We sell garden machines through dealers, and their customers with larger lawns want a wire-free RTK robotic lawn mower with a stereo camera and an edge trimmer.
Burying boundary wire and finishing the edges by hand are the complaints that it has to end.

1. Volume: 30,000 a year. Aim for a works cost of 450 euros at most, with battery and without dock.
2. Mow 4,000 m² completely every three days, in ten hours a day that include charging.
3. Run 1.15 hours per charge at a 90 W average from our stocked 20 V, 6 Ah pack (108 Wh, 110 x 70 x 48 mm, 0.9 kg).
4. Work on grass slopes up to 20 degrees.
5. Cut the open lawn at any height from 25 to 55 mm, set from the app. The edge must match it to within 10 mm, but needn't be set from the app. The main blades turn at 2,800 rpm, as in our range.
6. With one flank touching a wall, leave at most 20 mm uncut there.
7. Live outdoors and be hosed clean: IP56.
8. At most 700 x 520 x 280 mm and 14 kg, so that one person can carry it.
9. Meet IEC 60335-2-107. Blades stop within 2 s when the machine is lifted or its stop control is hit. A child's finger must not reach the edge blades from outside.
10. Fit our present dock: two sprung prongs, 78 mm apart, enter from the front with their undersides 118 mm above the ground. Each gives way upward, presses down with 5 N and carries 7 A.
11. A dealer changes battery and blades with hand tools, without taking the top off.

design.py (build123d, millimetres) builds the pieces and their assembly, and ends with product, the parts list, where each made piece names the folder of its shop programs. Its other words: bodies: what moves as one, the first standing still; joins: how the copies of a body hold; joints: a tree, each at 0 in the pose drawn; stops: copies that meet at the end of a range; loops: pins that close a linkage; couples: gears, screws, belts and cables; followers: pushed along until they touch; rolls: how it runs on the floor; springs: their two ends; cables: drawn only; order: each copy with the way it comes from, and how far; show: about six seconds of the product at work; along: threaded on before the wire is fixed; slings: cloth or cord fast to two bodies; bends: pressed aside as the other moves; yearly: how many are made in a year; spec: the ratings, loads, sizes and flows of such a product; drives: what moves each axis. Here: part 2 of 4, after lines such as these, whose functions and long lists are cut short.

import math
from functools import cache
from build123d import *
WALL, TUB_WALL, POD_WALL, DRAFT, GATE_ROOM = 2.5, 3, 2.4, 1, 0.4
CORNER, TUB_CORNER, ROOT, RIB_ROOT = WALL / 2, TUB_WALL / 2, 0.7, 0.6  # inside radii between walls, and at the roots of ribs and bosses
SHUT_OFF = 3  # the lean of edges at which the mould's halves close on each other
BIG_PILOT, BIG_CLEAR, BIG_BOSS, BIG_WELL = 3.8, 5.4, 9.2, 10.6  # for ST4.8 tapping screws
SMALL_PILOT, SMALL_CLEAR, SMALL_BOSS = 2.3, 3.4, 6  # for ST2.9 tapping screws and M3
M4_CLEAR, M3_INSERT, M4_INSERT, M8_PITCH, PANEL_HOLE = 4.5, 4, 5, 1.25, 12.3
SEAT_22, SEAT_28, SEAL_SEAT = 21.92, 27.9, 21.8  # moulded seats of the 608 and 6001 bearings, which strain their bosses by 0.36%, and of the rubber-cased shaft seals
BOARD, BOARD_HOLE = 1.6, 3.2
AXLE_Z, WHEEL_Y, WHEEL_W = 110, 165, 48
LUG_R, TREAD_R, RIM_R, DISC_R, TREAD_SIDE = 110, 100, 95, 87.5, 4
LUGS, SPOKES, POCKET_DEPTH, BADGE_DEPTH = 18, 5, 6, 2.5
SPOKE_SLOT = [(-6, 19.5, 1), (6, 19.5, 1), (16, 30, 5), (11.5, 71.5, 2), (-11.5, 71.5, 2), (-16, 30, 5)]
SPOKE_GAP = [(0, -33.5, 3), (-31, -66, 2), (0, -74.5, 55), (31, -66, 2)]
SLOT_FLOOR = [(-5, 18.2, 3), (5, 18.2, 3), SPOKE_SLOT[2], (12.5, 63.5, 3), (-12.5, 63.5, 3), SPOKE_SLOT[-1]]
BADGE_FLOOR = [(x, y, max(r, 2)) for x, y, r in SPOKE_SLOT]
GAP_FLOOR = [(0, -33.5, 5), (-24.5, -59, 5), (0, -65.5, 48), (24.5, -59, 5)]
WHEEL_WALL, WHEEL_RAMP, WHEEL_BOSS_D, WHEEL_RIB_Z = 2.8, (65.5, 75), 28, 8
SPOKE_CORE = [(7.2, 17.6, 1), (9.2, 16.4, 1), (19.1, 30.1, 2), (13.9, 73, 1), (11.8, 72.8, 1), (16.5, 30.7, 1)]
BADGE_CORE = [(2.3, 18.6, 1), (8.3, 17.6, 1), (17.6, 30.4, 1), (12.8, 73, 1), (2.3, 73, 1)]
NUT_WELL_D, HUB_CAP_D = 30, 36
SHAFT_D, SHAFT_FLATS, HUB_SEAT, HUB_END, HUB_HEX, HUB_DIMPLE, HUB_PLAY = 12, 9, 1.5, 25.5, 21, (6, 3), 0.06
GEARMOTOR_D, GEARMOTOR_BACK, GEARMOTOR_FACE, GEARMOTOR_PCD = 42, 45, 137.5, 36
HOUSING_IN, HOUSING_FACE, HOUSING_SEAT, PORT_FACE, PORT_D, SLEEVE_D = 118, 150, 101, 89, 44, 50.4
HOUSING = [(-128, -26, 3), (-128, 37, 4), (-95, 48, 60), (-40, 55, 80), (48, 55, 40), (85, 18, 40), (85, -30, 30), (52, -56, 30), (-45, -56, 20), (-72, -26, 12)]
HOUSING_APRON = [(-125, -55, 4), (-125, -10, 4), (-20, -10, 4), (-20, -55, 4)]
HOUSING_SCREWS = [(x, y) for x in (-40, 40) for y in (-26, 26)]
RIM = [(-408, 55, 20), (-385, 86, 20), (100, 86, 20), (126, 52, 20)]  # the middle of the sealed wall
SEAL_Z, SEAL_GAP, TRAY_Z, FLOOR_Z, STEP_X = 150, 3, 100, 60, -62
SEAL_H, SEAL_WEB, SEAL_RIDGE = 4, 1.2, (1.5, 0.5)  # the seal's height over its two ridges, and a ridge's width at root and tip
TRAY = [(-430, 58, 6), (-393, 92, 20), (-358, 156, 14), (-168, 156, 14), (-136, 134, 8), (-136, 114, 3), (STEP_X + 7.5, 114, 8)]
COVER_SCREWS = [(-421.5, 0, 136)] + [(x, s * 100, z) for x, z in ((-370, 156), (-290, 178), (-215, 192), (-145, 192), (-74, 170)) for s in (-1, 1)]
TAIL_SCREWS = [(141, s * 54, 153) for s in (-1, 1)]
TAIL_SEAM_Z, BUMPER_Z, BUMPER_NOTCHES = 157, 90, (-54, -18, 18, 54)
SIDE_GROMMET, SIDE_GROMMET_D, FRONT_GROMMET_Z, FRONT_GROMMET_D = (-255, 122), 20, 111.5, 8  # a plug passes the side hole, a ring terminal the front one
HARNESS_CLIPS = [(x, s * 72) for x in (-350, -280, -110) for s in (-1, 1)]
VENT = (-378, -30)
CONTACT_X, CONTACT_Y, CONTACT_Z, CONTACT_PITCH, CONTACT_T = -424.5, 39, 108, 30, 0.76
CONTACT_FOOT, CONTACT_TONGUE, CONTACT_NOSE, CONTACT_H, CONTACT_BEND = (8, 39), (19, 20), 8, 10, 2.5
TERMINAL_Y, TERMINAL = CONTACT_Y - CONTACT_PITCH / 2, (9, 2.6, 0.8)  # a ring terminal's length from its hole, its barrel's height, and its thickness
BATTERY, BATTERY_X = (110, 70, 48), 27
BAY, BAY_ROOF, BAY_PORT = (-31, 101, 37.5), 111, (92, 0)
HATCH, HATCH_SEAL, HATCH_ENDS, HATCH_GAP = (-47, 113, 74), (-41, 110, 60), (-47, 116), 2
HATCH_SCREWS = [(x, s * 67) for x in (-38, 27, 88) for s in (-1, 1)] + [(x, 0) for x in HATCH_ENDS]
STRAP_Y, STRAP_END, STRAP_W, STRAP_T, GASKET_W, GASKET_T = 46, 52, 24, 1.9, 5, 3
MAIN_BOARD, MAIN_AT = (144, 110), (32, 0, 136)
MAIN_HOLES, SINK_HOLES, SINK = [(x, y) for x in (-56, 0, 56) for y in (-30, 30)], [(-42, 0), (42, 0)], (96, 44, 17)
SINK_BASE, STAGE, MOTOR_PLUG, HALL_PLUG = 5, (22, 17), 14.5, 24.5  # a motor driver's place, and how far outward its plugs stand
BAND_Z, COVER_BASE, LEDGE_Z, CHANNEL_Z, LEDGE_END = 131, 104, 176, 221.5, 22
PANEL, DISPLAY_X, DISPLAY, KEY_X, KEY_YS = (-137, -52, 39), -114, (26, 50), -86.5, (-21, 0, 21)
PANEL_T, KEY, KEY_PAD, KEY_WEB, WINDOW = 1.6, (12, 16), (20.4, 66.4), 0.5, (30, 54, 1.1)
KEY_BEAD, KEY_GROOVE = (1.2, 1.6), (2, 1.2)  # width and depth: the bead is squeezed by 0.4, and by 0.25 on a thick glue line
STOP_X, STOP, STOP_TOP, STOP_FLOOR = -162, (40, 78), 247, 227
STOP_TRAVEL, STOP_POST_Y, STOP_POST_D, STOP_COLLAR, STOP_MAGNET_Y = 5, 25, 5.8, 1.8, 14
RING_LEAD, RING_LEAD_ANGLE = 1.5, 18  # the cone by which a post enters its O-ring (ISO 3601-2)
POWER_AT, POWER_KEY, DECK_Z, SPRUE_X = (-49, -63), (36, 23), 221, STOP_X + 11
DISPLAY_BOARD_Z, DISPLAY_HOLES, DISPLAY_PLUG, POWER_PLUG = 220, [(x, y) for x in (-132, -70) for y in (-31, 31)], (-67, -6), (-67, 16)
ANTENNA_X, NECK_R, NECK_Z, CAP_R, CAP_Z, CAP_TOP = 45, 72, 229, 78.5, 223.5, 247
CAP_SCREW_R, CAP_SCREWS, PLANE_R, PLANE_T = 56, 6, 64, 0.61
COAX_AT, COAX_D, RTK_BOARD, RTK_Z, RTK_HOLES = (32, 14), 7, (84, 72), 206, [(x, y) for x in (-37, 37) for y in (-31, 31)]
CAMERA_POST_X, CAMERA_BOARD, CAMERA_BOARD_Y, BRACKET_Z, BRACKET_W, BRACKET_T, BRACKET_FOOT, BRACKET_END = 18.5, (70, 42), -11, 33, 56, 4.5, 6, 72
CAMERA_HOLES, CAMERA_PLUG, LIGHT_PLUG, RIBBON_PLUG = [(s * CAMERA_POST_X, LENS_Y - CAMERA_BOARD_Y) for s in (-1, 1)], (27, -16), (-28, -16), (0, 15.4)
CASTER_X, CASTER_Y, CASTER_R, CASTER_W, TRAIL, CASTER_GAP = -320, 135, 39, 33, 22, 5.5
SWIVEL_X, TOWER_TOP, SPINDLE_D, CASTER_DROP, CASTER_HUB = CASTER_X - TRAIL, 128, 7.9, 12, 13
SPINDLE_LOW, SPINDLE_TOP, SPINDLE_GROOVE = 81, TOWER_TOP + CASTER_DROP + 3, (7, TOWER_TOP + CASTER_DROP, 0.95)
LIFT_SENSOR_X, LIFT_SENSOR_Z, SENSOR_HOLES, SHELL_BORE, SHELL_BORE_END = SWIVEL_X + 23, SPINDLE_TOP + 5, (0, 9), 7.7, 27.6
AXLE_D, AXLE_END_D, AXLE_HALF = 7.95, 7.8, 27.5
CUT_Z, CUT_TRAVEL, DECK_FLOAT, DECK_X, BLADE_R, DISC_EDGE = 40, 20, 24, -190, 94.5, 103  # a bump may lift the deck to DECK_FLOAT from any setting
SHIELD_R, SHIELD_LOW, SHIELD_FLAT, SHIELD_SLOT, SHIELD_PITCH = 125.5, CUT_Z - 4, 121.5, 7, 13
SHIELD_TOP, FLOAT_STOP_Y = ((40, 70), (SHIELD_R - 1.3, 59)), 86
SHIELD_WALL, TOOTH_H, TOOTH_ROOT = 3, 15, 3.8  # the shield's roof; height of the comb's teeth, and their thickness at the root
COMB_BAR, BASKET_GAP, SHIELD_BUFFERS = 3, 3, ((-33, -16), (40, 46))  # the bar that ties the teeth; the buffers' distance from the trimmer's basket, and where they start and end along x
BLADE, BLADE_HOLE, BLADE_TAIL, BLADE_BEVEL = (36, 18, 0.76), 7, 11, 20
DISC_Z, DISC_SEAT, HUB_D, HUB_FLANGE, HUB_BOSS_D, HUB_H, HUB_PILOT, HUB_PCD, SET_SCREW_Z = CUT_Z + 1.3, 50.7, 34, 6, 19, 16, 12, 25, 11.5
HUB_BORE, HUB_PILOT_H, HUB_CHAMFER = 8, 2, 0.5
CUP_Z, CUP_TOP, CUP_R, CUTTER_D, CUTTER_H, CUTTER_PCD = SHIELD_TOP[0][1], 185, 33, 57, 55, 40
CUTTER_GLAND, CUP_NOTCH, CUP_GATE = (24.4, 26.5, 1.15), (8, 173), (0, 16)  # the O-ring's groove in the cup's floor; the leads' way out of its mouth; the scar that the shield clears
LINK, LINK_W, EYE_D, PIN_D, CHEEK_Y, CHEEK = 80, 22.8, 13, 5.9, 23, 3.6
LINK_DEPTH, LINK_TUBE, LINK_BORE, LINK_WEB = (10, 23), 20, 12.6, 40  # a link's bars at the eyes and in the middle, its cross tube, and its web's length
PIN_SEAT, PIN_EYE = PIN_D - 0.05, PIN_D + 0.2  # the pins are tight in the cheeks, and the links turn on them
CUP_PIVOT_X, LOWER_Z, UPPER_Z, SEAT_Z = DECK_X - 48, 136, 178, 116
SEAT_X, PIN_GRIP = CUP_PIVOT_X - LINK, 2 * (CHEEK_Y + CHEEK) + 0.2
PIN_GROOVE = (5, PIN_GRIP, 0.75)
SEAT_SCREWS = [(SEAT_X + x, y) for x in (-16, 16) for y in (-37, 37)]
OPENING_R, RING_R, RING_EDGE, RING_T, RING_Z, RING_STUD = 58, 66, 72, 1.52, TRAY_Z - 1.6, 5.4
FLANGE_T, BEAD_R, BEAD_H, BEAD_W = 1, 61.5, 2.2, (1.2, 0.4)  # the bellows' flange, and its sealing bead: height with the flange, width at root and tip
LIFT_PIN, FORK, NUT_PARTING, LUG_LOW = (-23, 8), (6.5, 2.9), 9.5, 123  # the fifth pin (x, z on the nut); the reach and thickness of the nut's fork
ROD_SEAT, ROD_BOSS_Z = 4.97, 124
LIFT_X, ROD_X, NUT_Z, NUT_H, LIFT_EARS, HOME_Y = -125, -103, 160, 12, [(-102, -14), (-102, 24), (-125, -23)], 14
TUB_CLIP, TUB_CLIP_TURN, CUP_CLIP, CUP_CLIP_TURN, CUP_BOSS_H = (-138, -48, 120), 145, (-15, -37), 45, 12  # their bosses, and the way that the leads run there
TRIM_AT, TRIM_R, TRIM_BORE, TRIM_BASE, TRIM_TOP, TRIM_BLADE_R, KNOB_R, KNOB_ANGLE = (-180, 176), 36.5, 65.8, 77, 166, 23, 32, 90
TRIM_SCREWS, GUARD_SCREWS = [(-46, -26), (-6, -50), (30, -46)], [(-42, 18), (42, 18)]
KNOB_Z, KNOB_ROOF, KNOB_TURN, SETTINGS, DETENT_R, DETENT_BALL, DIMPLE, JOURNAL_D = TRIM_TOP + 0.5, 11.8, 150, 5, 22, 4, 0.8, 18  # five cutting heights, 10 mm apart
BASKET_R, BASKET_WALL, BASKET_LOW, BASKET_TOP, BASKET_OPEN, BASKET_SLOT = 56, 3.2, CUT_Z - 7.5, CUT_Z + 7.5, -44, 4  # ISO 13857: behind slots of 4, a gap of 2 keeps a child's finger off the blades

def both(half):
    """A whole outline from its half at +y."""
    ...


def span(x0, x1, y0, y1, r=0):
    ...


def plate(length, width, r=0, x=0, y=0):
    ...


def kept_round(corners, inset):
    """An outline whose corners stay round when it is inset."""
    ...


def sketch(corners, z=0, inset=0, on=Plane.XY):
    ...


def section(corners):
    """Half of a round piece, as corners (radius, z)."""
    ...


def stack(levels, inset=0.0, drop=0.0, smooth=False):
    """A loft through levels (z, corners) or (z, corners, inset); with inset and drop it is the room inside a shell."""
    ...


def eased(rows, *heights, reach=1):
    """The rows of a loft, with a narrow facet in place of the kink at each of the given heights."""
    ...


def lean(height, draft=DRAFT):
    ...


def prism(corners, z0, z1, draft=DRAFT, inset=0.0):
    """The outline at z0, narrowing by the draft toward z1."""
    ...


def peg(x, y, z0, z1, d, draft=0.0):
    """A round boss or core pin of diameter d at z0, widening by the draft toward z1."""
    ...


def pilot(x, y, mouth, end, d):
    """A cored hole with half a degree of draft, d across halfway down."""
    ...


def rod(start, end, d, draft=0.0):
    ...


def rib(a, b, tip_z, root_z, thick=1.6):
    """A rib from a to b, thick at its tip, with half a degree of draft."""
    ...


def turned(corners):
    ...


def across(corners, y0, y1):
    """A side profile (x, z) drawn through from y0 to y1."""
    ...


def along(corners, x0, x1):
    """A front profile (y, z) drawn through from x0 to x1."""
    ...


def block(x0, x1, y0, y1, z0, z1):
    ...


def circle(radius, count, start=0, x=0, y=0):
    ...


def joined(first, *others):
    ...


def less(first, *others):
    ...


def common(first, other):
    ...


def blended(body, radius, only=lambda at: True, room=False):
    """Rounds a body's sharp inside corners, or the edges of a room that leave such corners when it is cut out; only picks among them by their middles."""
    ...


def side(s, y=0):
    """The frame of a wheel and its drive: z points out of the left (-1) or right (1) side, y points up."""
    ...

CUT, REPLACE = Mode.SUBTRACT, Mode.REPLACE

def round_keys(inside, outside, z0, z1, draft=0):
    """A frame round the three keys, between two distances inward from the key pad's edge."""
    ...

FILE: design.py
def make_antenna_cap():
    inner = CAP_R - WALL
    with BuildPart() as cap:
        revolve(section([(0, CAP_TOP), (20, CAP_TOP, 600), (CAP_R - 0.5, CAP_TOP - 3.2, 2.5), (CAP_R, CAP_Z), (inner, CAP_Z), (inner - 0.5, CAP_TOP - 5.5, CORNER), (68.2, CAP_TOP - 5.1, ROOT), (68, NECK_Z + 1.5), (66, NECK_Z + 1.5),
                         (65.8, CAP_TOP - 5, ROOT), (20, CAP_TOP - WALL, 600), (0, CAP_TOP - WALL)]), Axis.Z)
        add([peg(x, y, NECK_Z + PLANE_T, CAP_TOP - 3.5, SMALL_BOSS, 0.5) for x, y in circle(CAP_SCREW_R, CAP_SCREWS)])
        add(blended(cap.part, ROOT), mode=REPLACE)
        add([pilot(x, y, NECK_Z, CAP_TOP - 5, SMALL_PILOT) for x, y in circle(CAP_SCREW_R, CAP_SCREWS)], mode=CUT)
    return cap.part


def make_ground_plane():
    with BuildPart() as plane:
        with BuildSketch():
            Circle(PLANE_R)
            with PolarLocations(CAP_SCREW_R, CAP_SCREWS):
                Circle(SMALL_CLEAR / 2, mode=CUT)
            with Locations(COAX_AT):
                Circle(COAX_D / 2, mode=CUT)
        extrude(amount=PLANE_T)
    return plane.part


def make_stop_button():
    low, face, tip, r = STOP_FLOOR + STOP_TRAVEL, plate(*STOP, 14), STOP_FLOOR - WALL, STOP_POST_D / 2 - 0.05
    guide = turned([(0, tip), (r - lean(RING_LEAD, RING_LEAD_ANGLE), tip, 0.2), (r, tip + RING_LEAD, 1), (r + lean(STOP_TOP - 2 - tip - RING_LEAD, 0.5), STOP_TOP - 2), (0, STOP_TOP - 2)])
    with BuildPart() as button:
        add(stack([(low, face), (STOP_TOP - 3, face, 0.4), (STOP_TOP - 1, face, 1.2), (STOP_TOP, face, 3.2)]))
        add(stack([(low, face), (STOP_TOP - 3.5, face, 0.4), (STOP_TOP - 2.2, face, 1.7)], 2.2), mode=CUT)
        # guide posts, which run in O-rings, and a magnet's holder toward either end
        for s in (-1, 1):
            post, magnet = s * STOP_POST_Y, s * STOP_MAGNET_Y
            add([Pos(0, post) * guide, peg(0, magnet, low + 0.5, STOP_TOP - 2, 8.8, 0.5)])
            add([pilot(0, post, STOP_FLOOR - 3, STOP_FLOOR + 10, SMALL_PILOT), peg(0, magnet, low, low + 3.5, 6.1), pilot(0, magnet, low, STOP_TOP - 2.2, 4.6)], mode=CUT)
    return button.part


def make_control_panel():
    with BuildPart() as panel:
        extrude(sketch(span(PANEL[0], PANEL[1] - GATE_ROOM, -PANEL[2], PANEL[2], 8)), PANEL_T, dir=(0, 0, 1))  # its rear edge leaves room for the gate's stub
        add([prism(plate(*WINDOW[:2], 2, DISPLAY_X), 0, PANEL_T, 0, -0.2), *[prism(plate(*KEY, 3, KEY_X, y), 0, PANEL_T, 0, -0.3) for y in KEY_YS]], mode=CUT)
        add(prism(plate(*KEY_PAD, 3, KEY_X), 0, KEY_WEB, 0, -0.2), mode=CUT)  # the key pad's room
    return panel.part


def make_key_pad():
    with BuildPart() as pad:
        extrude(sketch(plate(*KEY_PAD, 3)), KEY_WEB, dir=(0, 0, 1))  # the web that springs back
        add(round_keys(KEY_BEAD[0], 0, 0, -KEY_BEAD[1], 3))  # the bead that the panel presses into the cover's groove
        add([prism(plate(*KEY, 3, 0, y), KEY_WEB, PANEL_T + 0.4, 5) for y in KEY_YS])
        add([peg(0, y, -1.2, 0, 3.4, 3) for y in KEY_YS])  # pips over the switches
    return pad.part


def make_power_key():
    face = plate(*POWER_KEY, 8)
    with BuildPart() as key:
        add(stack([(0, face), (2.4, face, 0.3), (3.6, face, 1.6)]))
        add([peg(0, 0, 0, 2, 16, -5), peg(0, 0, 3.2, 4, 10, 40)], mode=CUT)
    return key.part


# ======== Chassis tub and battery bay

def rear_outline(half):
    return both([(STEP_X, half[1][1], 6), *half[2:]])


@cache
def tub_room(grow=0.0):
    """The sealed room, or with grow what lies so far into its wall."""
    upper = stack([(TRAY_Z + TUB_WALL - grow, both(RIM), 1.8), (SEAL_Z + 1, both(RIM), 1.2)], -grow)
    lower = stack([(FLOOR_Z + TUB_WALL - grow, rear_outline(RIM), 3.2), (TRAY_Z + TUB_WALL + 1, rear_outline(RIM), 2.4)], -grow)
    return joined(*[blended(room, TUB_CORNER, lambda at: at.Z < floor + TUB_WALL + 0.1, room=True) for room, floor in ((upper, TRAY_Z), (lower, FLOOR_Z))])


@cache
def handle_form(inset=0.0):
    """The underside of the carrying handle round the tail."""
    rows = [(137, 86, 102, 126, 52), (142, 94.6, 110, 133, 60), (152, 94.9, 127.8, 149.7, 67.9), (TAIL_SEAM_Z - 0.4, 95, 128.1, 150, 68.1)]
    rows = eased(rows, rows[1][0], rows[2][0], reach=0.6) if inset else rows
    return stack([(z, both([(LEDGE_END + 4, y), (x0, y, 4), (x1, y1, 4)])) for z, y, x0, x1, y1 in rows], inset, -inset)


def bumper_form(inset=0.0):
    edge = lambda y, x0, x1, y1: both([(58, y, 0 if inset else 2), (x0, y, 22), (x1, y1, 22)])
    return stack([(65, edge(94, 114.5, 140, 64.4)), (BUMPER_Z, edge(93.4, 114.2, 139.4, 64.1)), (98, edge(86, 101, 126, 53))], inset, inset)


def bumper_notches(wall=0.0):
    return [stack([(60, span(135, 150, y - 5.5, y + 5.5, 2), 0.6), (100, span(135, 150, y - 5.5, y + 5.5, 2), -0.2)], -wall) for y in BUMPER_NOTCHES]


def tail_pockets(wall=0.0):
    """Room for the heads of the tail's screws, open to the rear."""
    r = BIG_WELL / 2
    return [prism([(x - r, y - r + 0.2, r), (x + 25, y - r - 0.6), (x + 25, y + r + 0.6), (x - r, y + r - 0.2, r)], z - TUB_WALL * (not wall), 130, -DRAFT, -wall) for x, y, z in TAIL_SCREWS]


def grommet_holes():
    x, z = SIDE_GROMMET
    return [rod((x, s * 82, z), (x, s * 260, z), SIDE_GROMMET_D) for s in (-1, 1)] + [rod((RIM[0][0] + 4, s * TERMINAL_Y, FRONT_GROMMET_Z), (-520, s * TERMINAL_Y, FRONT_GROMMET_Z), FRONT_GROMMET_D) for s in (-1, 1)]


def contact_screws():
    return [(CONTACT_X, s * CONTACT_Y + v * CONTACT_PITCH / 2) for s in (-1, 1) for v in (-1, 1)]

def make_chassis_tub():
    top, (x0, x1, bay_y), tx, ty = TRAY_Z + TUB_WALL, BAY, *TRIM_AT
    bay, ring, seat = span(x0, x1, -bay_y, bay_y, 4), circle(RING_R, 6, 30, DECK_X), SEAT_22 / 2
    upper, lower = stack([(TRAY_Z, both(RIM), -1.8), (SEAL_Z, both(RIM), -1.2)]), stack([(FLOOR_Z, rear_outline(RIM), -0.3), (TRAY_Z + 0.5, rear_outline(RIM), -1.1)])
    with BuildPart() as tub:
        # tray, the deeper tail, sealed wall and battery bay
        add([prism(both(TRAY), TRAY_Z, top, 3), lower])
        add(blended(tub.part, TUB_CORNER, lambda at: at.Z < TRAY_Z + 0.1), mode=REPLACE)
        add(upper)
        add(blended(tub.part, TUB_CORNER, lambda at: at.Z > top - 0.1), mode=REPLACE)
        add(less(tub_room(), prism(bay, FLOOR_Z + 1, BAY_ROOF + TUB_WALL, 0.8, -TUB_WALL - 0.6)), mode=CUT)
        add(blended(tub.part, TUB_CORNER, lambda at: at.Z < FLOOR_Z + TUB_WALL + 0.1), mode=REPLACE)
        # wells for the cover's screws, caster towers, stops of the deck
        add([peg(x, y, z, top - 1, BIG_WELL + 4.4, 0.6) for x, y, z in COVER_SCREWS])
        add([rib((x, y * 0.94), (x, math.copysign(RIM[1][1], y)), 140, top - 1) for x, y, z in COVER_SCREWS if y])
        for s in (-1, 1):
            add([peg(SWIVEL_X, s * CASTER_Y, TOWER_TOP, top - 1, 27.4, 1), *[peg(LIFT_SENSOR_X + u, s * CASTER_Y, LIFT_SENSOR_Z, top - 1, SMALL_BOSS, 0.5) for u in SENSOR_HOLES]])
            add([rib((SWIVEL_X + u, s * (CASTER_Y - 9)), (SWIVEL_X + 1.6 * u, s * RIM[1][1]), TOWER_TOP - 4, top - 1, 1.8) for u in (-8, 8)])
            add([rib((x, s * CASTER_Y), (x + run, s * CASTER_Y), z, top - 1) for x, run, z in ((SWIVEL_X + 13, 10, TOWER_TOP - 4), (LIFT_SENSOR_X, SENSOR_HOLES[1], LIFT_SENSOR_Z - 2))])
        add([rib((DECK_X - 16, s * FLOAT_STOP_Y), (DECK_X + 8, s * FLOAT_STOP_Y), shield_height(FLOAT_STOP_Y - 1) + DECK_FLOAT, TRAY_Z + 1, 2) for s in (-1, 1)])  # they stop the rising deck
        # bosses and clips inside, and the wheel drives' screw bosses
        add([peg(MAIN_AT[0] + x, y, MAIN_AT[2], BAY_ROOF + 1, SMALL_BOSS, 0.5) for x, y in MAIN_HOLES])
        add([peg(x, y, FLOOR_Z + 12, FLOOR_Z + 1, 10, 1) for x, y in HATCH_SCREWS] + [peg(BATTERY_X, s * STRAP_Y, FLOOR_Z + 12, FLOOR_Z + 1, SMALL_BOSS + 0.6, 1) for s in (-1, 1)])
        add([peg(x, y, SEAT_Z, top - 1, BIG_BOSS, 1) for x, y in SEAT_SCREWS] + [peg(x, y, SEAT_Z, top - 1, SMALL_BOSS, 1) for x, y in LIFT_EARS] + [peg(ROD_X, 0, ROD_BOSS_Z, top - 1, 10.4, 1)])
        add([peg(x, y, top + 7, top - 1, SMALL_BOSS + 0.6, 1) for x, y in ring])
        add([peg(x, y, CONTACT_Z, top - 1, 2 * M3_INSERT, 1) for x, y in contact_screws()] + [rib((CONTACT_X, s * TERMINAL_Y + s * 3), (CONTACT_X, s * (TERMINAL_Y + CONTACT_PITCH - 3)), CONTACT_Z, top - 1, 2) for s in (-1, 1)])
        add([peg(tx + u, ty + v, TRAY_Z - 12, TRAY_Z + 1, BIG_BOSS, 1) for u, v in TRIM_SCREWS])
        add([rib((x - 4, y + v), (x + 4, y + v), top + 24, top - 1, 1.8) for x, y in HARNESS_CLIPS for v in (-8, 8)])
        add(peg(*TUB_CLIP, top - 1, SMALL_BOSS, 1))
        add([side(s) * peg(x, y, HOUSING_SEAT, RIM[1][1] - 0.5, BIG_BOSS, 1) for s in (-1, 1) for x, y in HOUSING_SCREWS])
        add(blended(tub.part, ROOT, lambda at: math.dist((at.X, at.Y), COVER_SCREWS[0][:2]) > BIG_WELL and (at.X < STEP_X - 2 or abs(at.Z - TRAY_Z - 1.5) > 1.6)), mode=REPLACE)
        add([peg(x, y, RING_Z, TRAY_Z + 1, RING_STUD) for x, y in ring])  # the studs set the bellows' squeeze
        # the guard round the disc flares into the tray
        half = [(0.9, 66, 0), (1.4, TRAY_Z - 0.7, ROOT), (2.1, TRAY_Z, ROOT), (3, TRAY_Z, 0), (3, TRAY_Z + 1, 0)]
        guard = turned([(SHIELD_R + 7.3 + s * u, z, r) for s in (1, -1) for u, z, r in half[::s]])
        add(Pos(DECK_X, 0) * Rot(0, 0, 112) * common(guard, prism(span(-150, 150, 0, 150), TRAY_Z + 2, 60)))
        # handle, bumper, and the ports of the wheel drives
        handle = blended(joined(upper, handle_form()), ROOT, lambda at: at.Z < 144 and at.X > LEDGE_END + 5)
        in_handle = blended(less(handle_form(WALL), upper), ROOT, lambda at: at.Z < 143 and at.X > LEDGE_END + 7, room=True)
        add(less(handle, upper, block(0, LEDGE_END + 10, -91.5, 91.5, 145, 160), less(in_handle, *tail_pockets(2.2))))
        in_bumper = blended(less(bumper_form(WALL), lower), CORNER, lambda at: at.Z > 80 and at.X > 61, room=True)
        add(less(bumper_form(), lower, *bumper_notches(), less(in_bumper, *bumper_notches(WALL))))
        add(blended(tub.part, ROOT, lambda at: at.X > 57 and FLOOR_Z + 4 < at.Z < TRAY_Z - 1), mode=REPLACE)
        for s in (-1, 1):
            add(side(s) * turned([(0, 85), (32, 85), (32, 86.3), (28.5, 88, TUB_CORNER), (28.2, 97), (25.7, 97), (25.4, PORT_FACE, ROOT), (0, PORT_FACE)]))
            add([side(s) * peg(0, 0, 80, 100, PORT_D)] + [side(s) * pilot(x, y, HOUSING_SEAT + 1, 86.8, BIG_PILOT) for x, y in HOUSING_SCREWS], mode=CUT)
        # openings
        reach_x, reach_y = BATTERY[0] / 2 + 0.6, BATTERY[1] / 2 + 0.6
        guides = [rib((BATTERY_X + u, s * reach_y), (BATTERY_X + u, s * (bay_y + 2)), FLOOR_Z + 4, BAY_ROOF + 1) for u in (-35, 35) for s in (-1, 1)]
        guides += [rib((BATTERY_X + s * reach_x, y), (end, y), FLOOR_Z + 4, BAY_ROOF + 1) for s, end in ((-1, x0 - 2), (1, x1 + 2)) for y in (-20, 20)]
        add([blended(less(prism(bay, FLOOR_Z, BAY_ROOF, 0.8, -0.6), *guides), ROOT, lambda at: at.Z > FLOOR_Z, room=True), peg(*BAY_PORT, BAY_ROOF - 1, BAY_ROOF + 4, 13), peg(DECK_X, 0, TRAY_Z - 1, top + 1, 2 * OPENING_R), peg(tx, ty, TRAY_Z - 1, top + 1, 2 * (TRIM_R + CORNER)), peg(*VENT, TRAY_Z - 1, top + 1, PANEL_HOLE)], mode=CUT)
        add([blended(peg(x, y, z - TUB_WALL, TRAY_Z - 1, BIG_WELL, 0.6), RIB_ROOT, lambda at: at.Z > TRAY_Z, room=True) for x, y, z in COVER_SCREWS] + tail_pockets(), mode=CUT)
        add([peg(x, y, z - 4, z + 1, BIG_CLEAR) for x, y, z in COVER_SCREWS + TAIL_SCREWS] + grommet_holes(), mode=CUT)
        # seats of two 608 bearings
        add([Pos(SWIVEL_X, s * CASTER_Y) * turned([(0, TRAY_Z), (11.5, TRAY_Z), (seat, TRAY_Z + 0.6), (seat, TRAY_Z + 7), (9.7, TRAY_Z + 7), (9.9, TOWER_TOP - 7), (seat, TOWER_TOP - 7), (seat, TOWER_TOP - 0.6), (11.5, TOWER_TOP), (0, TOWER_TOP)]) for s in (-1, 1)], mode=CUT)
        pilots = [pilot(MAIN_AT[0] + x, y, MAIN_AT[2] + 1, MAIN_AT[2] - 12, SMALL_PILOT) for x, y in MAIN_HOLES] + [pilot(x, y, SEAT_Z + 1, top, SMALL_PILOT) for x, y in LIFT_EARS]
        pilots += [pilot(x, y, SEAT_Z + 1, top - 1, BIG_PILOT) for x, y in SEAT_SCREWS] + [pilot(tx + u, ty + v, top + 1, TRAY_Z - 13, BIG_PILOT) for u, v in TRIM_SCREWS]
        pilots += [Pos(ROD_X, 0) * turned([(0, top), (2, top), (2, top + 0.7), (ROD_SEAT / 2, top + 1), (ROD_SEAT / 2, ROD_BOSS_Z), (0, ROD_BOSS_Z)])]
        pilots += [pilot(x, y, RING_Z - 1, top + 5, SMALL_PILOT) for x, y in ring] + [pilot(BATTERY_X, s * STRAP_Y, FLOOR_Z - 1, FLOOR_Z + 10, SMALL_PILOT) for s in (-1, 1)]
        pilots += [peg(x, y, CONTACT_Z + 1, CONTACT_Z - 6, M3_INSERT) for x, y in contact_screws()] + [pilot(*TUB_CLIP[:2], TUB_CLIP[2] + 1, top, SMALL_PILOT)]
        pilots += [pilot(LIFT_SENSOR_X + u, s * CASTER_Y, LIFT_SENSOR_Z + 1, LIFT_SENSOR_Z - 15, SMALL_PILOT) for s in (-1, 1) for u in SENSOR_HOLES] + [hole for x, y in HATCH_SCREWS for hole in (peg(x, y, FLOOR_Z - 1, FLOOR_Z + 6.5, M4_INSERT), peg(x, y, FLOOR_Z + 6.5, FLOOR_Z + 9.5, M4_INSERT, -3))]
        add(pilots, mode=CUT)
    return tub.part


def make_perimeter_seal():
    """Its grooves take the tub's wall and the cover's rib. These squeeze a soft ridge in each groove, which follows them along the unscrewed flanks of the tail."""
    ring = lambda half, z0, z1, draft=0: less(prism(both(RIM), z0, z1, draft, -half), prism(both(RIM), z0, z1, -draft, half))
    middle, (root, tip) = SEAL_Z + SEAL_GAP / 2, SEAL_RIDGE
    flank = math.degrees(math.atan((root - tip) / (SEAL_H - SEAL_WEB)))
    with BuildPart() as seal:
        add(ring(3.2, SEAL_Z - 3.4, SEAL_Z + SEAL_GAP + 3))
        add([ring(1.3, middle + s * SEAL_WEB / 2, middle + s * 6) for s in (-1, 1)], mode=CUT)
        add([ring(root / 2, middle + s * SEAL_WEB / 2, middle + s * SEAL_H / 2, flank) for s in (-1, 1)])
    return seal.part


def hatch_outline(size, inset=0):
    x0, x1, y, r = size[0] + inset, size[1] - inset, size[2] - inset, 8 - inset
    return both([(x0, y, r), (x1 - 18 + inset * 0.6, y, r), (x1, y - 18 + inset * 0.6, r)])


def make_battery_cover():
    flange = FLOOR_Z - HATCH_GAP
    with BuildPart() as cover:
        add([prism(edge, flange, flange - WALL, 3) for edge in (hatch_outline(HATCH), span(HATCH_ENDS[0] - 7, HATCH_ENDS[1] + 7, -10, 10, 7))])
        add(prism(hatch_outline(HATCH_SEAL), flange - 1, flange - 6, 20, 4.5))
        add(prism(hatch_outline(HATCH_SEAL), flange - 1, flange + 1.2, 0, GASKET_W + 0.2))  # the rim that locates the gasket
        add(prism(hatch_outline(HATCH_SEAL), flange + 1.2, flange - 3.5, 15, GASKET_W + 1.4), mode=CUT)
        add([peg(x, y, FLOOR_Z, flange - 1, 8.5, 3) for x, y in HATCH_SCREWS])
        add([peg(x, y, flange - 4, FLOOR_Z + 1, M4_CLEAR) for x, y in HATCH_SCREWS], mode=CUT)
    return cover.part


def make_battery_gasket():
    with BuildPart() as gasket:
        extrude(sketch(hatch_outline(HATCH_SEAL)), GASKET_T, dir=(0, 0, 1))
        extrude(sketch(hatch_outline(HATCH_SEAL, GASKET_W)), GASKET_T, dir=(0, 0, 1), mode=CUT)
    return gasket.part


def make_battery_strap():
    with BuildPart() as strap:
        with BuildSketch():
            RectangleRounded(STRAP_W, 2 * STRAP_END, 3)
            with GridLocations(0, 2 * STRAP_Y, 1, 2):
                Circle(SMALL_CLEAR / 2, mode=CUT)
        extrude(amount=STRAP_T)
    return strap.part


def make_charging_contact():
    """A foot for the screws and the terminal, and a tongue folded back over it: the dock's prong rides up its nose, high above them."""
    (length, width), t, r, h, nose = CONTACT_TONGUE, CONTACT_T, CONTACT_BEND, CONTACT_H, -CONTACT_NOSE
    with BuildPart() as contact:
        extrude(sketch(plate(*CONTACT_FOOT)), t, dir=(0, 0, 1))
        extrude(sketch([(0, 0), (nose, 0, r + t), (nose, h + t, r + t), (nose + length, h + t), (nose + length, h), (nose + t, h, r), (nose + t, t, r), (0, t)], on=Plane.XZ), width / 2, both=True)
        with GridLocations(0, CONTACT_PITCH, 1, 2):
            Hole(SMALL_CLEAR / 2)
    return contact.part


def sink_profile():
    """The main heat sink's section (y, z): a base under the board, fins down."""
    _, width, height = SINK
    fins = [c for y in (-21, -14, -7, 7, 14, 21) for c in ((y - 1, -SINK_BASE, 0.5), (y - 1, -height, 0.5), (y + 1, -height, 0.5), (y + 1, -SINK_BASE, 0.5))]
    return [(-width / 2, 0, 0.5), *fins[1:-1], (width / 2, 0, 0.5)]


def make_heat_sink():
    with BuildPart() as sink:
        extrude(sketch(sink_profile(), on=Plane.YZ), SINK[0] / 2, both=True)
        with Locations(SINK_HOLES):
            Hole(3 / 2)
    return sink.part


# ======== Circuit boards

DISPLAY_BOARD = both([(STOP_X - 10, STOP_MAGNET_Y + 4, 2), (-138, STOP_MAGNET_Y + 4, 1), (-138, 36, 2), (-62, 36, 2)])


def board(corners, holes):
    with BuildPart() as bare:
        extrude(sketch(corners), BOARD, dir=(0, 0, 1))
        with Locations(holes):
            Hole(BOARD_HOLE / 2)
    return bare.part


def make_main_board():
    return board(plate(*MAIN_BOARD, 3), MAIN_HOLES + SINK_HOLES)


def make_display_board():
    return board(DISPLAY_BOARD, DISPLAY_HOLES)


def make_positioning_board():
    return board(plate(*RTK_BOARD, 3), RTK_HOLES)


def make_camera_board():
    return board(plate(*CAMERA_BOARD, 3), CAMERA_HOLES)


# ======== Drive wheels and their housings

def wheel_pocket(shape, floor, depth):
    """It runs out toward the rim in a ramp."""
    bottom = WHEEL_W - depth
    return blended(stack([(bottom, floor, depth / 3), (WHEEL_W + 0.6, shape, -0.2)]), ROOT, lambda at: at.Z < bottom + 0.1, room=True)


def spoke_cores(corners, top):
    """Two round-bottomed hollows behind a spoke, one on either side of its rib."""
    hollow = blended(prism(corners, top, WHEEL_W - POCKET_DEPTH - WHEEL_WALL - 1, -4), ROOT, lambda at: at.Z > top - 0.1, room=True)
    return [hollow, hollow.mirror(Plane.YZ)]


def flats(d, across_flats, z0, z1):
    return common(peg(0, 0, z0, z1, d), block(-across_flats / 2, across_flats / 2, -d, d, z0, z1))


def hub_hexagon():
    return circle(HUB_HEX / math.sqrt(3), 6, 30)


def hub_form():
    """A hexagon carries the torque into the plastic, which runs into two drilled dimples and so can't slide along it."""
    (d, depth), middle = HUB_DIMPLE, (HUB_SEAT + HUB_END) / 2
    dimple = turned([(0, -depth), (d / 2, -depth + d / 2 / math.tan(math.radians(59))), (d / 2, 1), (0, 1)])
    return less(prism(hub_hexagon(), HUB_SEAT, HUB_END, 0), *[Plane((s * HUB_HEX / 2, 0, middle), z_dir=(s, 0, 0)) * dimple for s in (-1, 1)])


@cache
def make_wheel_hub():
    with BuildPart() as hub:
        add(hub_form())
        add(flats(SHAFT_D + HUB_PLAY, SHAFT_FLATS + HUB_PLAY, HUB_SEAT, HUB_END), mode=CUT)
    return hub.part


@cache
def make_wheel_centre():
    w, shoulder, back, hub, well = WHEEL_WALL, WHEEL_W - TREAD_SIDE, WHEEL_W - POCKET_DEPTH - WHEEL_WALL, WHEEL_BOSS_D / 2, NUT_WELL_D / 2
    with BuildPart() as centre:
        revolve(section([(0, HUB_END), (well - 0.3, HUB_END, CORNER), (well, WHEEL_W - 3), (HUB_CAP_D / 2 + 0.3, WHEEL_W - 3), (HUB_CAP_D / 2 + 0.45, WHEEL_W), (DISC_R, WHEEL_W), (DISC_R + 0.1, shoulder), (RIM_R - 0.8, shoulder),
                         (RIM_R, 0), (hub + 2, 0), (hub + 2, HUB_SEAT), (0, HUB_SEAT)]), Axis.Z)
        # the open side, and its ribs
        room = turned([(hub, -1), (RIM_R - w, -1), (RIM_R - 0.8 - w, shoulder - w, CORNER), (DISC_R + 0.6 - w, shoulder - w, 2), (DISC_R - 0.4 - w, WHEEL_W - w, 1.5), (WHEEL_RAMP[1], WHEEL_W - w, 3), (WHEEL_RAMP[0], back, 3),
                       (well + w, back, CORNER), (well - 0.3 + w, HUB_END - w, 1.5), (hub + 0.25, HUB_END - w - 2, 1.5)])
        ribs = [rib(a, b, WHEEL_RIB_Z, WHEEL_W) for a, b in zip(circle(8, 2 * SPOKES, 90), circle(RIM_R, 2 * SPOKES, 90))]
        add(blended(less(room, *ribs), ROOT, lambda at: at.Z > 0, room=True), mode=CUT)
        with PolarLocations(0, SPOKES):
            add([wheel_pocket(SPOKE_GAP, GAP_FLOOR, POCKET_DEPTH), *spoke_cores(SPOKE_CORE, shoulder - 0.2)], mode=CUT)
        # the pocket of the upright spoke is a shallow field for the badge
        with PolarLocations(0, SPOKES - 1, 360 / SPOKES, 360 - 360 / SPOKES):
            add(wheel_pocket(SPOKE_SLOT, SLOT_FLOOR, POCKET_DEPTH), mode=CUT)
        add([wheel_pocket(SPOKE_SLOT, BADGE_FLOOR, BADGE_DEPTH), *spoke_cores(BADGE_CORE, WHEEL_W - BADGE_DEPTH - w), hub_form()], mode=CUT)
    return centre.part


def make_tread():
    step = WHEEL_W - TREAD_SIDE
    # a lug stands along x; its outline lies across (y) and along (z) the axle
    lug = lambda z0, z1, in0, in1: Plane.YZ * stack([(TREAD_R - 1, span(-4.8, 4.8, z0, z1, 2)), (LUG_R - 0.03, span(-2.2, 2.2, z0 + in0, z1 - in1, 1.5))])
    with BuildPart() as tread:
        revolve(section([(RIM_R, 0), (TREAD_R, 0, 1), (TREAD_R, WHEEL_W, 1), (DISC_R, WHEEL_W), (DISC_R + 0.1, step), (RIM_R - 0.8, step)]), Axis.Z)
        with PolarLocations(0, LUGS, 90):
            add([lug(0.3, 11, 0.7, 3), lug(WHEEL_W - 11, WHEEL_W - 0.3, 3, 0.7)])
        with PolarLocations(0, LUGS, 90 + 180 / LUGS):
            add(lug(13, WHEEL_W - 13, 2.5, 2.5))
    return tread.part


def make_hub_cap():
    r, grip = HUB_CAP_D / 2, NUT_WELL_D / 2
    barbs = [(grip - 0.15, -2), (grip + 0.25, -2), (grip - 0.2, -5), (grip + 0.2, -5), (grip - 0.7, -8)]  # two soft rings, 0.3 larger than the well all round
    with BuildPart() as cap:
        revolve(section([(0, 3), (r - 2, 3), (r, 1.2), (r, 0), (grip - 0.1, 0), *barbs, (grip - 2.2, -8), (grip - 2.4, 1), (0, 1)]), Axis.Z)
    return cap.part


def housing_bodies(inset=0.0):
    """The gear case and its apron."""
    return [prism(kept_round(corners, inset), HOUSING_IN - inset, face - inset, 1.2, inset) for corners, face in ((HOUSING, HOUSING_FACE), (HOUSING_APRON, HOUSING_FACE - 8))]


@cache
def make_left_drive_housing():
    inner, r = HOUSING_FACE - TUB_WALL, BIG_WELL / 2 + 2.3
    well = turned([(0, HOUSING_SEAT), (r, HOUSING_SEAT), (r + 0.1, 109), (r + 0.5, inner + 1), (0, inner + 1)])
    with BuildPart() as housing:
        add(housing_bodies())
        ribs = [rib(a, b, 124, HOUSING_FACE) for a, b in (((24, -2), (90, -7)), ((-24, 0), (-130, 0)), ((0, 24), (0, 60)), ((0, -24), (0, -60)))]
        add(less(joined(*[blended(room, TUB_CORNER, lambda at: at.Z > HOUSING_IN, room=True) for room in housing_bodies(TUB_WALL)]), *ribs), mode=CUT)
        # screw wells, motor sleeve, seats of the 6001 bearing and of the shaft seal
        add([body for x, y in HOUSING_SCREWS for body in (Pos(x, y) * well, rib((x * 0.5, y * 0.5), (x * 0.87, y * 0.87), 108, inner + 1))])
        revolve(section([(22.3, PORT_FACE + 2), (SLEEVE_D / 2 - 0.5, PORT_FACE + 2), (SLEEVE_D / 2, PORT_FACE + 2.6), (SLEEVE_D / 2 + 0.16, 109), (SLEEVE_D / 2 + 0.45, 125), (SLEEVE_D / 2 + 0.7, inner + 1), (21.3, inner + 1)]), Axis.Z)
        add([peg(0, 0, GEARMOTOR_FACE, inner + 1, 32.6, 1), peg(0, 0, HOUSING_FACE + 6, inner + 1, 27, 1)])
        add(blended(housing.part, ROOT, lambda at: at.X > HOUSING_APRON[0][0] + 1 or at.Y > HOUSING_APRON[1][1]), mode=REPLACE)
        add([peg(x, y, GEARMOTOR_FACE, inner + 1, 8.4, 1) for x, y in circle(GEARMOTOR_PCD / 2, 4, 45)])
        add([peg(x, y, HOUSING_SEAT + TUB_WALL, HOUSING_FACE + 1, BIG_WELL, 0.6) for x, y in HOUSING_SCREWS], mode=CUT)
        revolve(section([(0, GEARMOTOR_FACE), (14.5, GEARMOTOR_FACE), (14.05, GEARMOTOR_FACE + 0.5), (14.03, GEARMOTOR_FACE + 2), (SEAT_28 / 2, GEARMOTOR_FACE + 2.5), (SEAT_28 / 2, inner + 0.7), (10, inner + 0.7), (10, HOUSING_FACE + 1),
                         (SEAL_SEAT / 2, HOUSING_FACE + 1), (SEAL_SEAT / 2, HOUSING_FACE + 5.5), (11.4, HOUSING_FACE + 6), (0, HOUSING_FACE + 6)]), Axis.Z, mode=CUT)
        add([pilot(x, y, GEARMOTOR_FACE - 1, HOUSING_FACE + 1, SMALL_CLEAR + 0.1) for x, y in circle(GEARMOTOR_PCD / 2, 4, 45)] + [peg(x, y, HOUSING_SEAT - 1, HOUSING_SEAT + 4, BIG_CLEAR) for x, y in HOUSING_SCREWS], mode=CUT)
    return housing.part


def make_right_drive_housing():
    with BuildPart() as housing:
        add(mirror(make_left_drive_housing(), Plane.YZ, mode=Mode.PRIVATE))
    return housing.part


# ======== Casters: z is along the wheel's axle, y is up

def make_caster_shell():
    r, w = CASTER_R, CASTER_W
    room = turned([(0, CASTER_GAP), (r - 3, CASTER_GAP), (r - 3.5, 17, 14), (r - 15, w - 3, 16), (0, w - 3)])
    with BuildPart() as shell:
        revolve(section([(0, CASTER_GAP), (r, CASTER_GAP), (r - 0.5, 18, 17), (r - 13.5, w, 19), (0, w)]), Axis.Z)
        add(less(room, peg(0, 0, CASTER_HUB, w, 12.2, 4), *[rib(a, b, CASTER_HUB + 3, w) for a, b in zip(circle(5, 6), circle(r, 6))]), mode=CUT)
        revolve(section([(0, CASTER_HUB), (4.4, CASTER_HUB), (SHELL_BORE / 2, CASTER_HUB + 0.45), (SHELL_BORE / 2, SHELL_BORE_END), (3.3, SHELL_BORE_END + 0.4), (3.28, w - 3), (0, w - 3)]), Axis.Z, mode=CUT)
    return shell.part


def grooved(profile, groove):
    """A headed pin with the groove (diameter, z, width) of a DIN 6799 clip."""
    d, z, width = groove
    with BuildPart() as pin:
        revolve(section(profile), Axis.Z)
        revolve(section(span(d / 2, d, z, z + width)), Axis.Z, mode=CUT)
    return pin.part


def spindle_profile():
    r, top = SPINDLE_D / 2, SPINDLE_TOP
    return [(0, SPINDLE_LOW), (r, SPINDLE_LOW), (r, TRAY_Z - 2), (6, TRAY_Z - 2), (6, TRAY_Z), (r, TRAY_Z), (r, top - 0.5), (r - 0.5, top), (0, top)]


def make_caster_spindle():
    return grooved(spindle_profile(), SPINDLE_GROOVE)


def axle_profile():
    """Both ends are knurled up to the size of the middle: they pass the bearings, and bite into the shells."""
    half = [(AXLE_D / 2, CASTER_HUB), (AXLE_END_D / 2, CASTER_HUB + 0.3), (AXLE_END_D / 2, AXLE_HALF - 0.5), (AXLE_END_D / 2 - 0.5, AXLE_HALF), (0, AXLE_HALF)]
    return [(r, -z) for r, z in reversed(half)] + half


def make_caster_axle():
    with BuildPart() as axle:
        revolve(section(axle_profile()), Axis.Z)
    return axle.part


def make_caster_fork():
    side_view = [(-TRAIL - 5, 52, 2), (-TRAIL + 12, 52, 10), (26, 24, 30), (26, -22, 24), (-24, -22, 22), (-TRAIL - 7, 20, 30)]
    socket_top = TRAY_Z - 2 - CASTER_R
    with BuildPart() as fork:
        for s in (-1, 1):
            add(prism(side_view, 0, s * (CASTER_GAP - 1), 2))
            add(prism(side_view, s * CASTER_GAP, s * 1.6, 2, 3), mode=CUT)
            add(peg(0, 0, s * CASTER_HUB, 0, 27.2, 1))
        add(blended(fork.part, CORNER, lambda at: math.hypot(at.X, at.Y) < 15), mode=REPLACE)
        add(rod((-TRAIL, CASTER_R, 0), (-TRAIL, socket_top, 0), 15))
        add(rod((-TRAIL, SPINDLE_LOW - CASTER_R, 0), (-TRAIL, socket_top, 0), SPINDLE_D), mode=CUT)
        half = [(11.4, CASTER_HUB), (SEAT_22 / 2, CASTER_HUB - 0.5), (SEAT_22 / 2, CASTER_HUB - 7), (9.9, CASTER_HUB - 7)]  # seats of two 608 bearings
        revolve(section([(0, CASTER_HUB), *half, (9.8, 0), *[(r, -z) for r, z in reversed(half)], (0, -CASTER_HUB)]), Axis.Z, mode=CUT)
    return fork.part


# ======== Cutting deck and lift

def cheeks(profile, low, high):
    """Two cheeks that carry pins, thinning by their draft from low to high."""
    inner, outer, thinner = CHEEK_Y, CHEEK_Y + CHEEK, lean(high - low, 0.55)
    wedge = lambda s: along([(s * inner, low), (s * outer, low), (s * (outer - thinner), high), (s * (inner + thinner), high)], -200, 200)
    return [common(wedge(s), across(profile, -40, 40)) for s in (-1, 1)]


def pin_holes(x):
    return [rod((x, s * 20, z), (x, s * 110, z), PIN_SEAT) for s in (-1, 1) for z in (LOWER_Z, UPPER_Z)]

def make_support_seat():
    top = UPPER_Z + 9
    with BuildPart() as seat:
        add(prism(plate(48, 88, 7), SEAT_Z, SEAT_Z + TUB_WALL, 3))
        add(cheeks([(-22, SEAT_Z + 1), (22, SEAT_Z + 1), (9, top, 8), (-13, top, 3)], SEAT_Z + 1, top))
        add(across([(-13.6, SEAT_Z + 1), (-10.2, SEAT_Z + 1), (-10.8, top - 14), (-13, top - 14)], -CHEEK_Y - 1.5, CHEEK_Y + 1.5))
        add([common(along([(s * (CHEEK_Y + 2), SEAT_Z + 1), (s * 41, SEAT_Z + 1), (s * (CHEEK_Y + 2), LOWER_Z - 6)], -5, 5), rib((0, -45), (0, 45), LOWER_Z, SEAT_Z)) for s in (-1, 1)])
        add(blended(seat.part, TUB_CORNER), mode=REPLACE)
        add(pin_holes(0) + [peg(x - SEAT_X, y, SEAT_Z - 1, SEAT_Z + 4, BIG_CLEAR) for x, y in SEAT_SCREWS], mode=CUT)
    return seat.part


def link_bore(s):
    return rod((LINK / 2, 0, 0), (LINK / 2, s * 60, 0), LINK_BORE, DRAFT)


def make_deck_link():
    """The cross tube makes both bars swing as one, and so keeps the deck level when it is pushed from the side."""
    bar_y, (end, middle) = LINK_W - 3, LINK_DEPTH
    side_view = across(both([(0, end / 2), (LINK / 2, middle / 2, middle / 2), (LINK, end / 2)]), -LINK_W, LINK_W)
    with BuildPart() as link:
        for s in (-1, 1):
            add([common(prism(plate(LINK - 8, 3.6, 0, LINK / 2, s * bar_y), 0, z), side_view) for z in (-middle, middle)])
            add([rod((x, s * (LINK_W - 8), 0), (x, s * LINK_W, 0), EYE_D) for x in (0, LINK)])
        add([prism(plate(LINK_WEB, 2 * bar_y, 0, LINK / 2), 0, z, 3) for z in (-1.5, 1.5)])
        add(rod((LINK / 2, -bar_y, 0), (LINK / 2, bar_y, 0), LINK_TUBE))
        add(blended(link.part, ROOT, lambda at: EYE_D < at.X < LINK - EYE_D), mode=REPLACE)
        add([rod((x, -30, 0), (x, 30, 0), PIN_EYE) for x in (0, LINK)] + [link_bore(s) for s in (-1, 1)], mode=CUT)
    return link.part


def pin_profile():
    r, end = PIN_D / 2, PIN_GRIP + 3
    return [(0, -2), (4.6, -2), (5, -1.6), (5, 0), (r, 0), (r, end - 0.5), (r - 0.5, end), (0, end)]


def make_link_pin():
    return grooved(pin_profile(), PIN_GROOVE)


def cup_room(grow=0.0):
    return peg(0, 0, CUP_Z + TUB_WALL - grow, CUP_TOP + 3, 2 * (CUP_R - TUB_WALL + grow), 0.6)


def cup_notch():
    half, low = CUP_NOTCH
    return across([(-half, low, 4), (half, low, 4), (half + 1, CUP_TOP + 1), (-half - 1, CUP_TOP + 1)], -CUP_R - 3, -CUP_R + 6)


def float_slot():
    """The deck hangs on the lift's pin by the upper ends of two long slots, and so can rise off it."""
    x, top, r = LIFT_X + LIFT_PIN[0] - DECK_X, NUT_Z + LIFT_PIN[1] + PIN_D / 2, PIN_EYE / 2
    low = r + lean(top - LUG_LOW, 0.55)
    return across([(x - low, LUG_LOW - 1), (x + low, LUG_LOW - 1), (x + r, top, r), (x - r, top, r)], -40, 40)


def make_motor_cup():
    x, low, lug, floor = CUP_PIVOT_X - DECK_X, LOWER_Z - 9, LIFT_X + LIFT_PIN[0] - DECK_X + 7, CUP_Z + TUB_WALL
    with BuildPart() as cup:
        add(peg(0, 0, CUP_Z, CUP_TOP, 2 * CUP_R, 0.6))
        add(cheeks([(-20, low - 6), (x - 8, low, 8), (x - 9, CUP_TOP), (-20, CUP_TOP)], CUP_TOP, low - 6))
        add(cheeks([(18, LUG_LOW), (lug - 1, LUG_LOW, 1), (lug, CUP_TOP), (18, CUP_TOP)], CUP_TOP, LUG_LOW))
        add(blended(cup.part, TUB_CORNER, lambda at: at.Z > LOWER_Z), mode=REPLACE)
        # the cable clip's boss stands off the wall on a rib
        add([peg(*CUP_CLIP, CUP_TOP - CUP_BOSS_H, CUP_TOP, SMALL_BOSS, 1), rib(CUP_CLIP, (0, 0), CUP_TOP - CUP_BOSS_H + 1.5, CUP_TOP, 2)])
        add(blended(cup.part, ROOT, lambda at: math.dist((at.X, at.Y), CUP_CLIP) < SMALL_BOSS + 1), mode=REPLACE)
        add([cup_room(), cup_notch(), float_slot(), *pin_holes(x), pilot(*CUP_CLIP, CUP_TOP + 1, CUP_TOP - CUP_BOSS_H + 2, SMALL_PILOT)], mode=CUT)
        revolve(section(span(*CUTTER_GLAND[:2], floor - CUTTER_GLAND[2], floor + 1)), Axis.Z, mode=CUT)
        add([peg(0, 0, CUP_Z - 1, CUP_Z + 4, 22.1)] + [peg(u, v, CUP_Z - 1, CUP_Z + 4, M4_CLEAR) for u, v in circle(CUTTER_PCD / 2, 6)], mode=CUT)
    return cup.part


BELLOWS_NECK = CUP_R + 0.1


def make_bellows():
    """Thin, low folds: they resist with about 4 N at either end of the travel, a third of the deck's weight."""
    r, t, aside, z, high, low = BELLOWS_NECK, 0.85, 0.7, TRAY_Z, TRAY_Z + 5.5, TRAY_Z - 5.5
    under = [(r + 2, z - 4), (r + 5, high - t, 1.3), (r + 8.5, high - t, 1.3), (r + 11.5, low, 2.15), (r + 16, low, 2.15), (r + 18.3, high - 1 - t, 1), (r + 20.9, high - 1 - t, 1), (r + 22.6, RING_Z)]
    over = [(x + way * aside, y + t, *[bend + t * crest for bend in bends]) for (x, y, *bends), way, crest in zip(under[1:-1], (-1, 1, 1, -1, -1, 1), (1, 1, -1, -1, 1, 1))]
    flange, (root, tip) = RING_Z + FLANGE_T, BEAD_W
    bead = [(BEAD_R + root / 2, flange), (BEAD_R + tip / 2, RING_Z + BEAD_H), (BEAD_R - tip / 2, RING_Z + BEAD_H), (BEAD_R - root / 2, flange)]
    with BuildPart() as bellows:
        revolve(section([(r, z - 14), (r + 2, z - 14), *under, (RING_EDGE, RING_Z), (RING_EDGE, flange), *bead, (r + 23.2, flange), *reversed(over), (r + 1.1, z - 3.7), (r, z - 4.5)]), Axis.Z)
        add([peg(x, y, z - 3, z + 2, RING_STUD + 0.2) for x, y in circle(RING_R, 6, 30)], mode=CUT)
    return bellows.part


def make_bellows_ring():
    with BuildPart() as ring:
        with BuildSketch():
            Circle(RING_EDGE)
            Circle(OPENING_R + 1, mode=CUT)
            with PolarLocations(RING_R, 6, 30):
                Circle(SMALL_CLEAR / 2, mode=CUT)
        extrude(amount=RING_T)
    return ring.part


def shield_height(radius):
    (r0, z0), (r1, z1) = SHIELD_TOP
    return z0 + (z1 - z0) * (radius - r0) / (r1 - r0)


def shield_form(inset=0.0):
    (r0, z0), (r1, z1) = SHIELD_TOP
    return turned([(0, SHIELD_LOW - inset), (SHIELD_R - inset, SHIELD_LOW - inset), (r1 - inset, z1 - 0.88 * inset, 5 - inset), (r0, z0 - inset, 10), (0, z0 - inset)])


def shield_room():
    """Above the blades the rim thickens toward the roots of the teeth, so that the wheels' push doesn't bend a tooth into the blades."""
    (r0, z0), (r1, z1) = SHIELD_TOP
    inside = lambda z, wall: (SHIELD_R - wall + (r1 - SHIELD_R) * (z - SHIELD_LOW) / (z1 - SHIELD_LOW), z)
    rim, corner = [inside(SHIELD_LOW - 1, WALL), inside(CUT_Z + 3, WALL), inside(SHIELD_LOW + TOOTH_H - 1, TOOTH_ROOT)], r1 - TOOTH_ROOT
    return turned([(0, SHIELD_LOW - 1), *rim, (corner, shield_height(corner) - SHIELD_WALL, WALL), (r0, z0 - SHIELD_WALL, 10), (0, z0 - SHIELD_WALL)])


def make_deck_shield():
    """Its rim stands outside the blades' tips and ends below them: it is a comb in front, where grass comes in, and makes way for the trimmer.

    A bar ahead of the teeth ties their tips, and two buffers meet the ends of the basket's wall before the blades can meet
    """
    low, out, face = SHIELD_LOW, SHIELD_R + COMB_BAR, TRIM_AT[1] + BASKET_OPEN - BASKET_GAP
    bar = common(turned([(SHIELD_R - 1, low), (out, low, 1), (out, low + COMB_BAR, 1), (SHIELD_R - 1, low + COMB_BAR)]), prism(span(-140, -54, -140, 140), low - 1, low + 6))
    buffers = [stack([(low, pad, 1), (low + 2, pad), (low + 18, pad, 0.3), (low + 21, pad, 2)]) for pad in [span(x0, x1, 105, face) for x0, x1 in SHIELD_BUFFERS]]
    behind_bar = peg(0, 0, low - 2, low + TOOTH_H + 1, 2 * SHIELD_R + 0.4, -SHUT_OFF)  # the slots end here, and leave the bar whole
    opened = less(shield_form(), prism(span(-60, 60, SHIELD_FLAT, 140), low - 1, CUP_Z, 0.55, -0.3), prism(span(-28, 28, 112, 140), low - 1, SHIELD_TOP[1][1] - SHIELD_WALL))
    with BuildPart() as shield:
        add(less(joined(opened, bar, *buffers), shield_room()))
        add([common(prism(span(-140, -50, k * SHIELD_PITCH - SHIELD_SLOT / 2, k * SHIELD_PITCH + SHIELD_SLOT / 2), low - 1, low + TOOTH_H), behind_bar) for k in range(-8, 9)], mode=CUT)
        add(prism(span(-114, -63, -2, 2, 2), SHIELD_LOW + 16, CUP_Z, 0), mode=CUT)  # a straight driver reaches the hub's set screw through this slot
        with Locations((0, 0, CUP_Z)):
            Hole(HUB_BOSS_D / 2 + 4)
            with Locations(CUP_GATE):
                Hole(3.5)
            with PolarLocations(CUTTER_PCD / 2, 3):
                Hole(M4_CLEAR / 2)
            with PolarLocations(CUTTER_PCD / 2, 3, 60):
                Hole(4.3)
    return shield.part


def make_disc_hub():
    bore, spigot, flange, boss, c, low = HUB_BORE / 2, HUB_PILOT / 2, HUB_D / 2, HUB_BOSS_D / 2, HUB_CHAMFER, -HUB_PILOT_H
    with BuildPart() as hub:
        revolve(section([(bore, low), (spigot - c, low), (spigot, low + c), (spigot, 0, 0.4), (flange - c, 0), (flange, c), (flange, HUB_FLANGE - c), (flange - c, HUB_FLANGE), (boss, HUB_FLANGE, 0.4),
                         (boss, HUB_H - c), (boss - c, HUB_H), (bore + c, HUB_H), (bore, HUB_H - c)]), Axis.Z)
        add([peg(x, y, -1, HUB_FLANGE + 1, 4) for x, y in circle(HUB_PCD / 2, 3)] + [rod((0, 0, SET_SCREW_Z), (-12, 0, SET_SCREW_Z), 4)], mode=CUT)
    return hub.part


def blade_seats(radius):
    return [peg(x, y, DISC_Z + 6.2, DISC_Z + 1, 10.4, 2) for x, y in circle(radius, 3)], [peg(x, y, DISC_Z - 1, DISC_Z + 7, M4_INSERT) for x, y in circle(radius, 3)]


def make_cutting_disc():
    bosses, holes = blade_seats(BLADE_R)
    with BuildPart() as disc:
        revolve(section([(HUB_PILOT / 2 + 0.1, DISC_SEAT - 0.6), (HUB_PILOT / 2 + 0.7, DISC_SEAT), (24, DISC_SEAT, 10), (66, DISC_Z + 3, 20), (DISC_EDGE - 2.2, DISC_Z + 3), (DISC_EDGE - 2, DISC_Z + 6), (DISC_EDGE, DISC_Z + 6), (DISC_EDGE + 0.3, DISC_Z), (65.7, DISC_Z, 23), (23.7, DISC_SEAT - 3, 7), (HUB_PILOT / 2 + 0.1, DISC_SEAT - 3)]), Axis.Z)
        add(bosses + [rib(a, b, DISC_Z + 6, DISC_Z + 2.5) for a, b in zip(circle(48, 6), circle(BLADE_R - 4, 6))])
        add(holes + [peg(x, y, DISC_SEAT - 4, DISC_SEAT + 1, M4_CLEAR) for x, y in circle(HUB_PCD / 2, 3)], mode=CUT)
    return disc.part


def blade_outline():
    length, width, _ = BLADE
    return both([(-BLADE_TAIL, 5, 0.5), (-2, width / 2, 0.5), (length - BLADE_TAIL, width / 2, 0.5)])


def make_blade():
    _, width, t = BLADE
    land = (t + 0.2) / math.tan(math.radians(BLADE_BEVEL))
    with BuildPart() as blade:
        extrude(sketch(blade_outline()), t, dir=(0, 0, 1))
        Hole(BLADE_HOLE / 2)
        add([along([(s * width / 2, 0), (s * width / 2, t + 0.2), (s * (width / 2 - land), t + 0.2)], -20, 40) for s in (-1, 1)], mode=CUT)
    return blade.part


def fork_slot():
    """The pin lies on the fork's lower prong, and slides along it as the links swing."""
    (x, z), r = LIFT_PIN, PIN_D / 2
    return across([(x - 20, z - r), (x + r + 0.3, z - r, 1), (x + r + 0.3, z - r + PIN_EYE, 1), (x - 20, z - r + PIN_EYE)], -12, 12)


def make_lift_nut():
    rod_x, (pin_x, pin_z), (reach, prong), z = ROD_X - LIFT_X, LIFT_PIN, FORK, NUT_PARTING
    fork, low = span(pin_x - reach, pin_x + PIN_D / 2 + 0.3 + prong, -8, 8, 1), pin_z - PIN_D / 2
    arm = [(pin_x, -7.5), (rod_x + 6, -7.5, 5), (rod_x + 6, 7.5, 5), (5.6, 7.5, 2), (5.6, HOME_Y + 5.6, 5), (-5.6, HOME_Y + 5.6, 5), (-5.6, 7.5, 2), (pin_x, 7.5)]
    with BuildPart() as nut:
        add([prism(arm, z, NUT_H, 3), prism(arm, z, z - 1.2, 3), prism(fork, z, low + PIN_EYE + prong), prism(fork, z, low - prong)])
        add([peg(0, 0, 0, z, 13.6, 1), peg(rod_x, 0, 2, z, 9.6, 1), peg(0, HOME_Y, 0.5, z, 9.4, 1)])
        add([*[rib((pin_x, y), (-4, y), low - prong, z, 2) for y in (-4, 4)], rib((6, 0), (rod_x - 4, 0), 2, z, 2), rib((0, 6), (0, HOME_Y - 4), 2, z, 2)])
        add([fork_slot(), peg(0, 0, -1, NUT_H + 1, 8), peg(rod_x, 0, z, 1, 5.2, 0.55), peg(rod_x, 0, z, NUT_H + 1, 5.2, 3)], mode=CUT)
        add([Pos(0, HOME_Y) * turned([(0, 0.5), (2.95, 0.5), (2.82, 0.8), (2.92, 1.6), (2.92, 4), (0, 4)]), pilot(0, HOME_Y, 0, NUT_H - 2.5, 4.6)], mode=CUT)  # the magnet's pocket, with a lip at its mouth
    return nut.part


# ======== Edge trimmer

def settings():
    """The knob's angles from its middle, one for each cutting height."""
    return [KNOB_TURN * (2 * k / (SETTINGS - 1) - 1) for k in range(SETTINGS)]
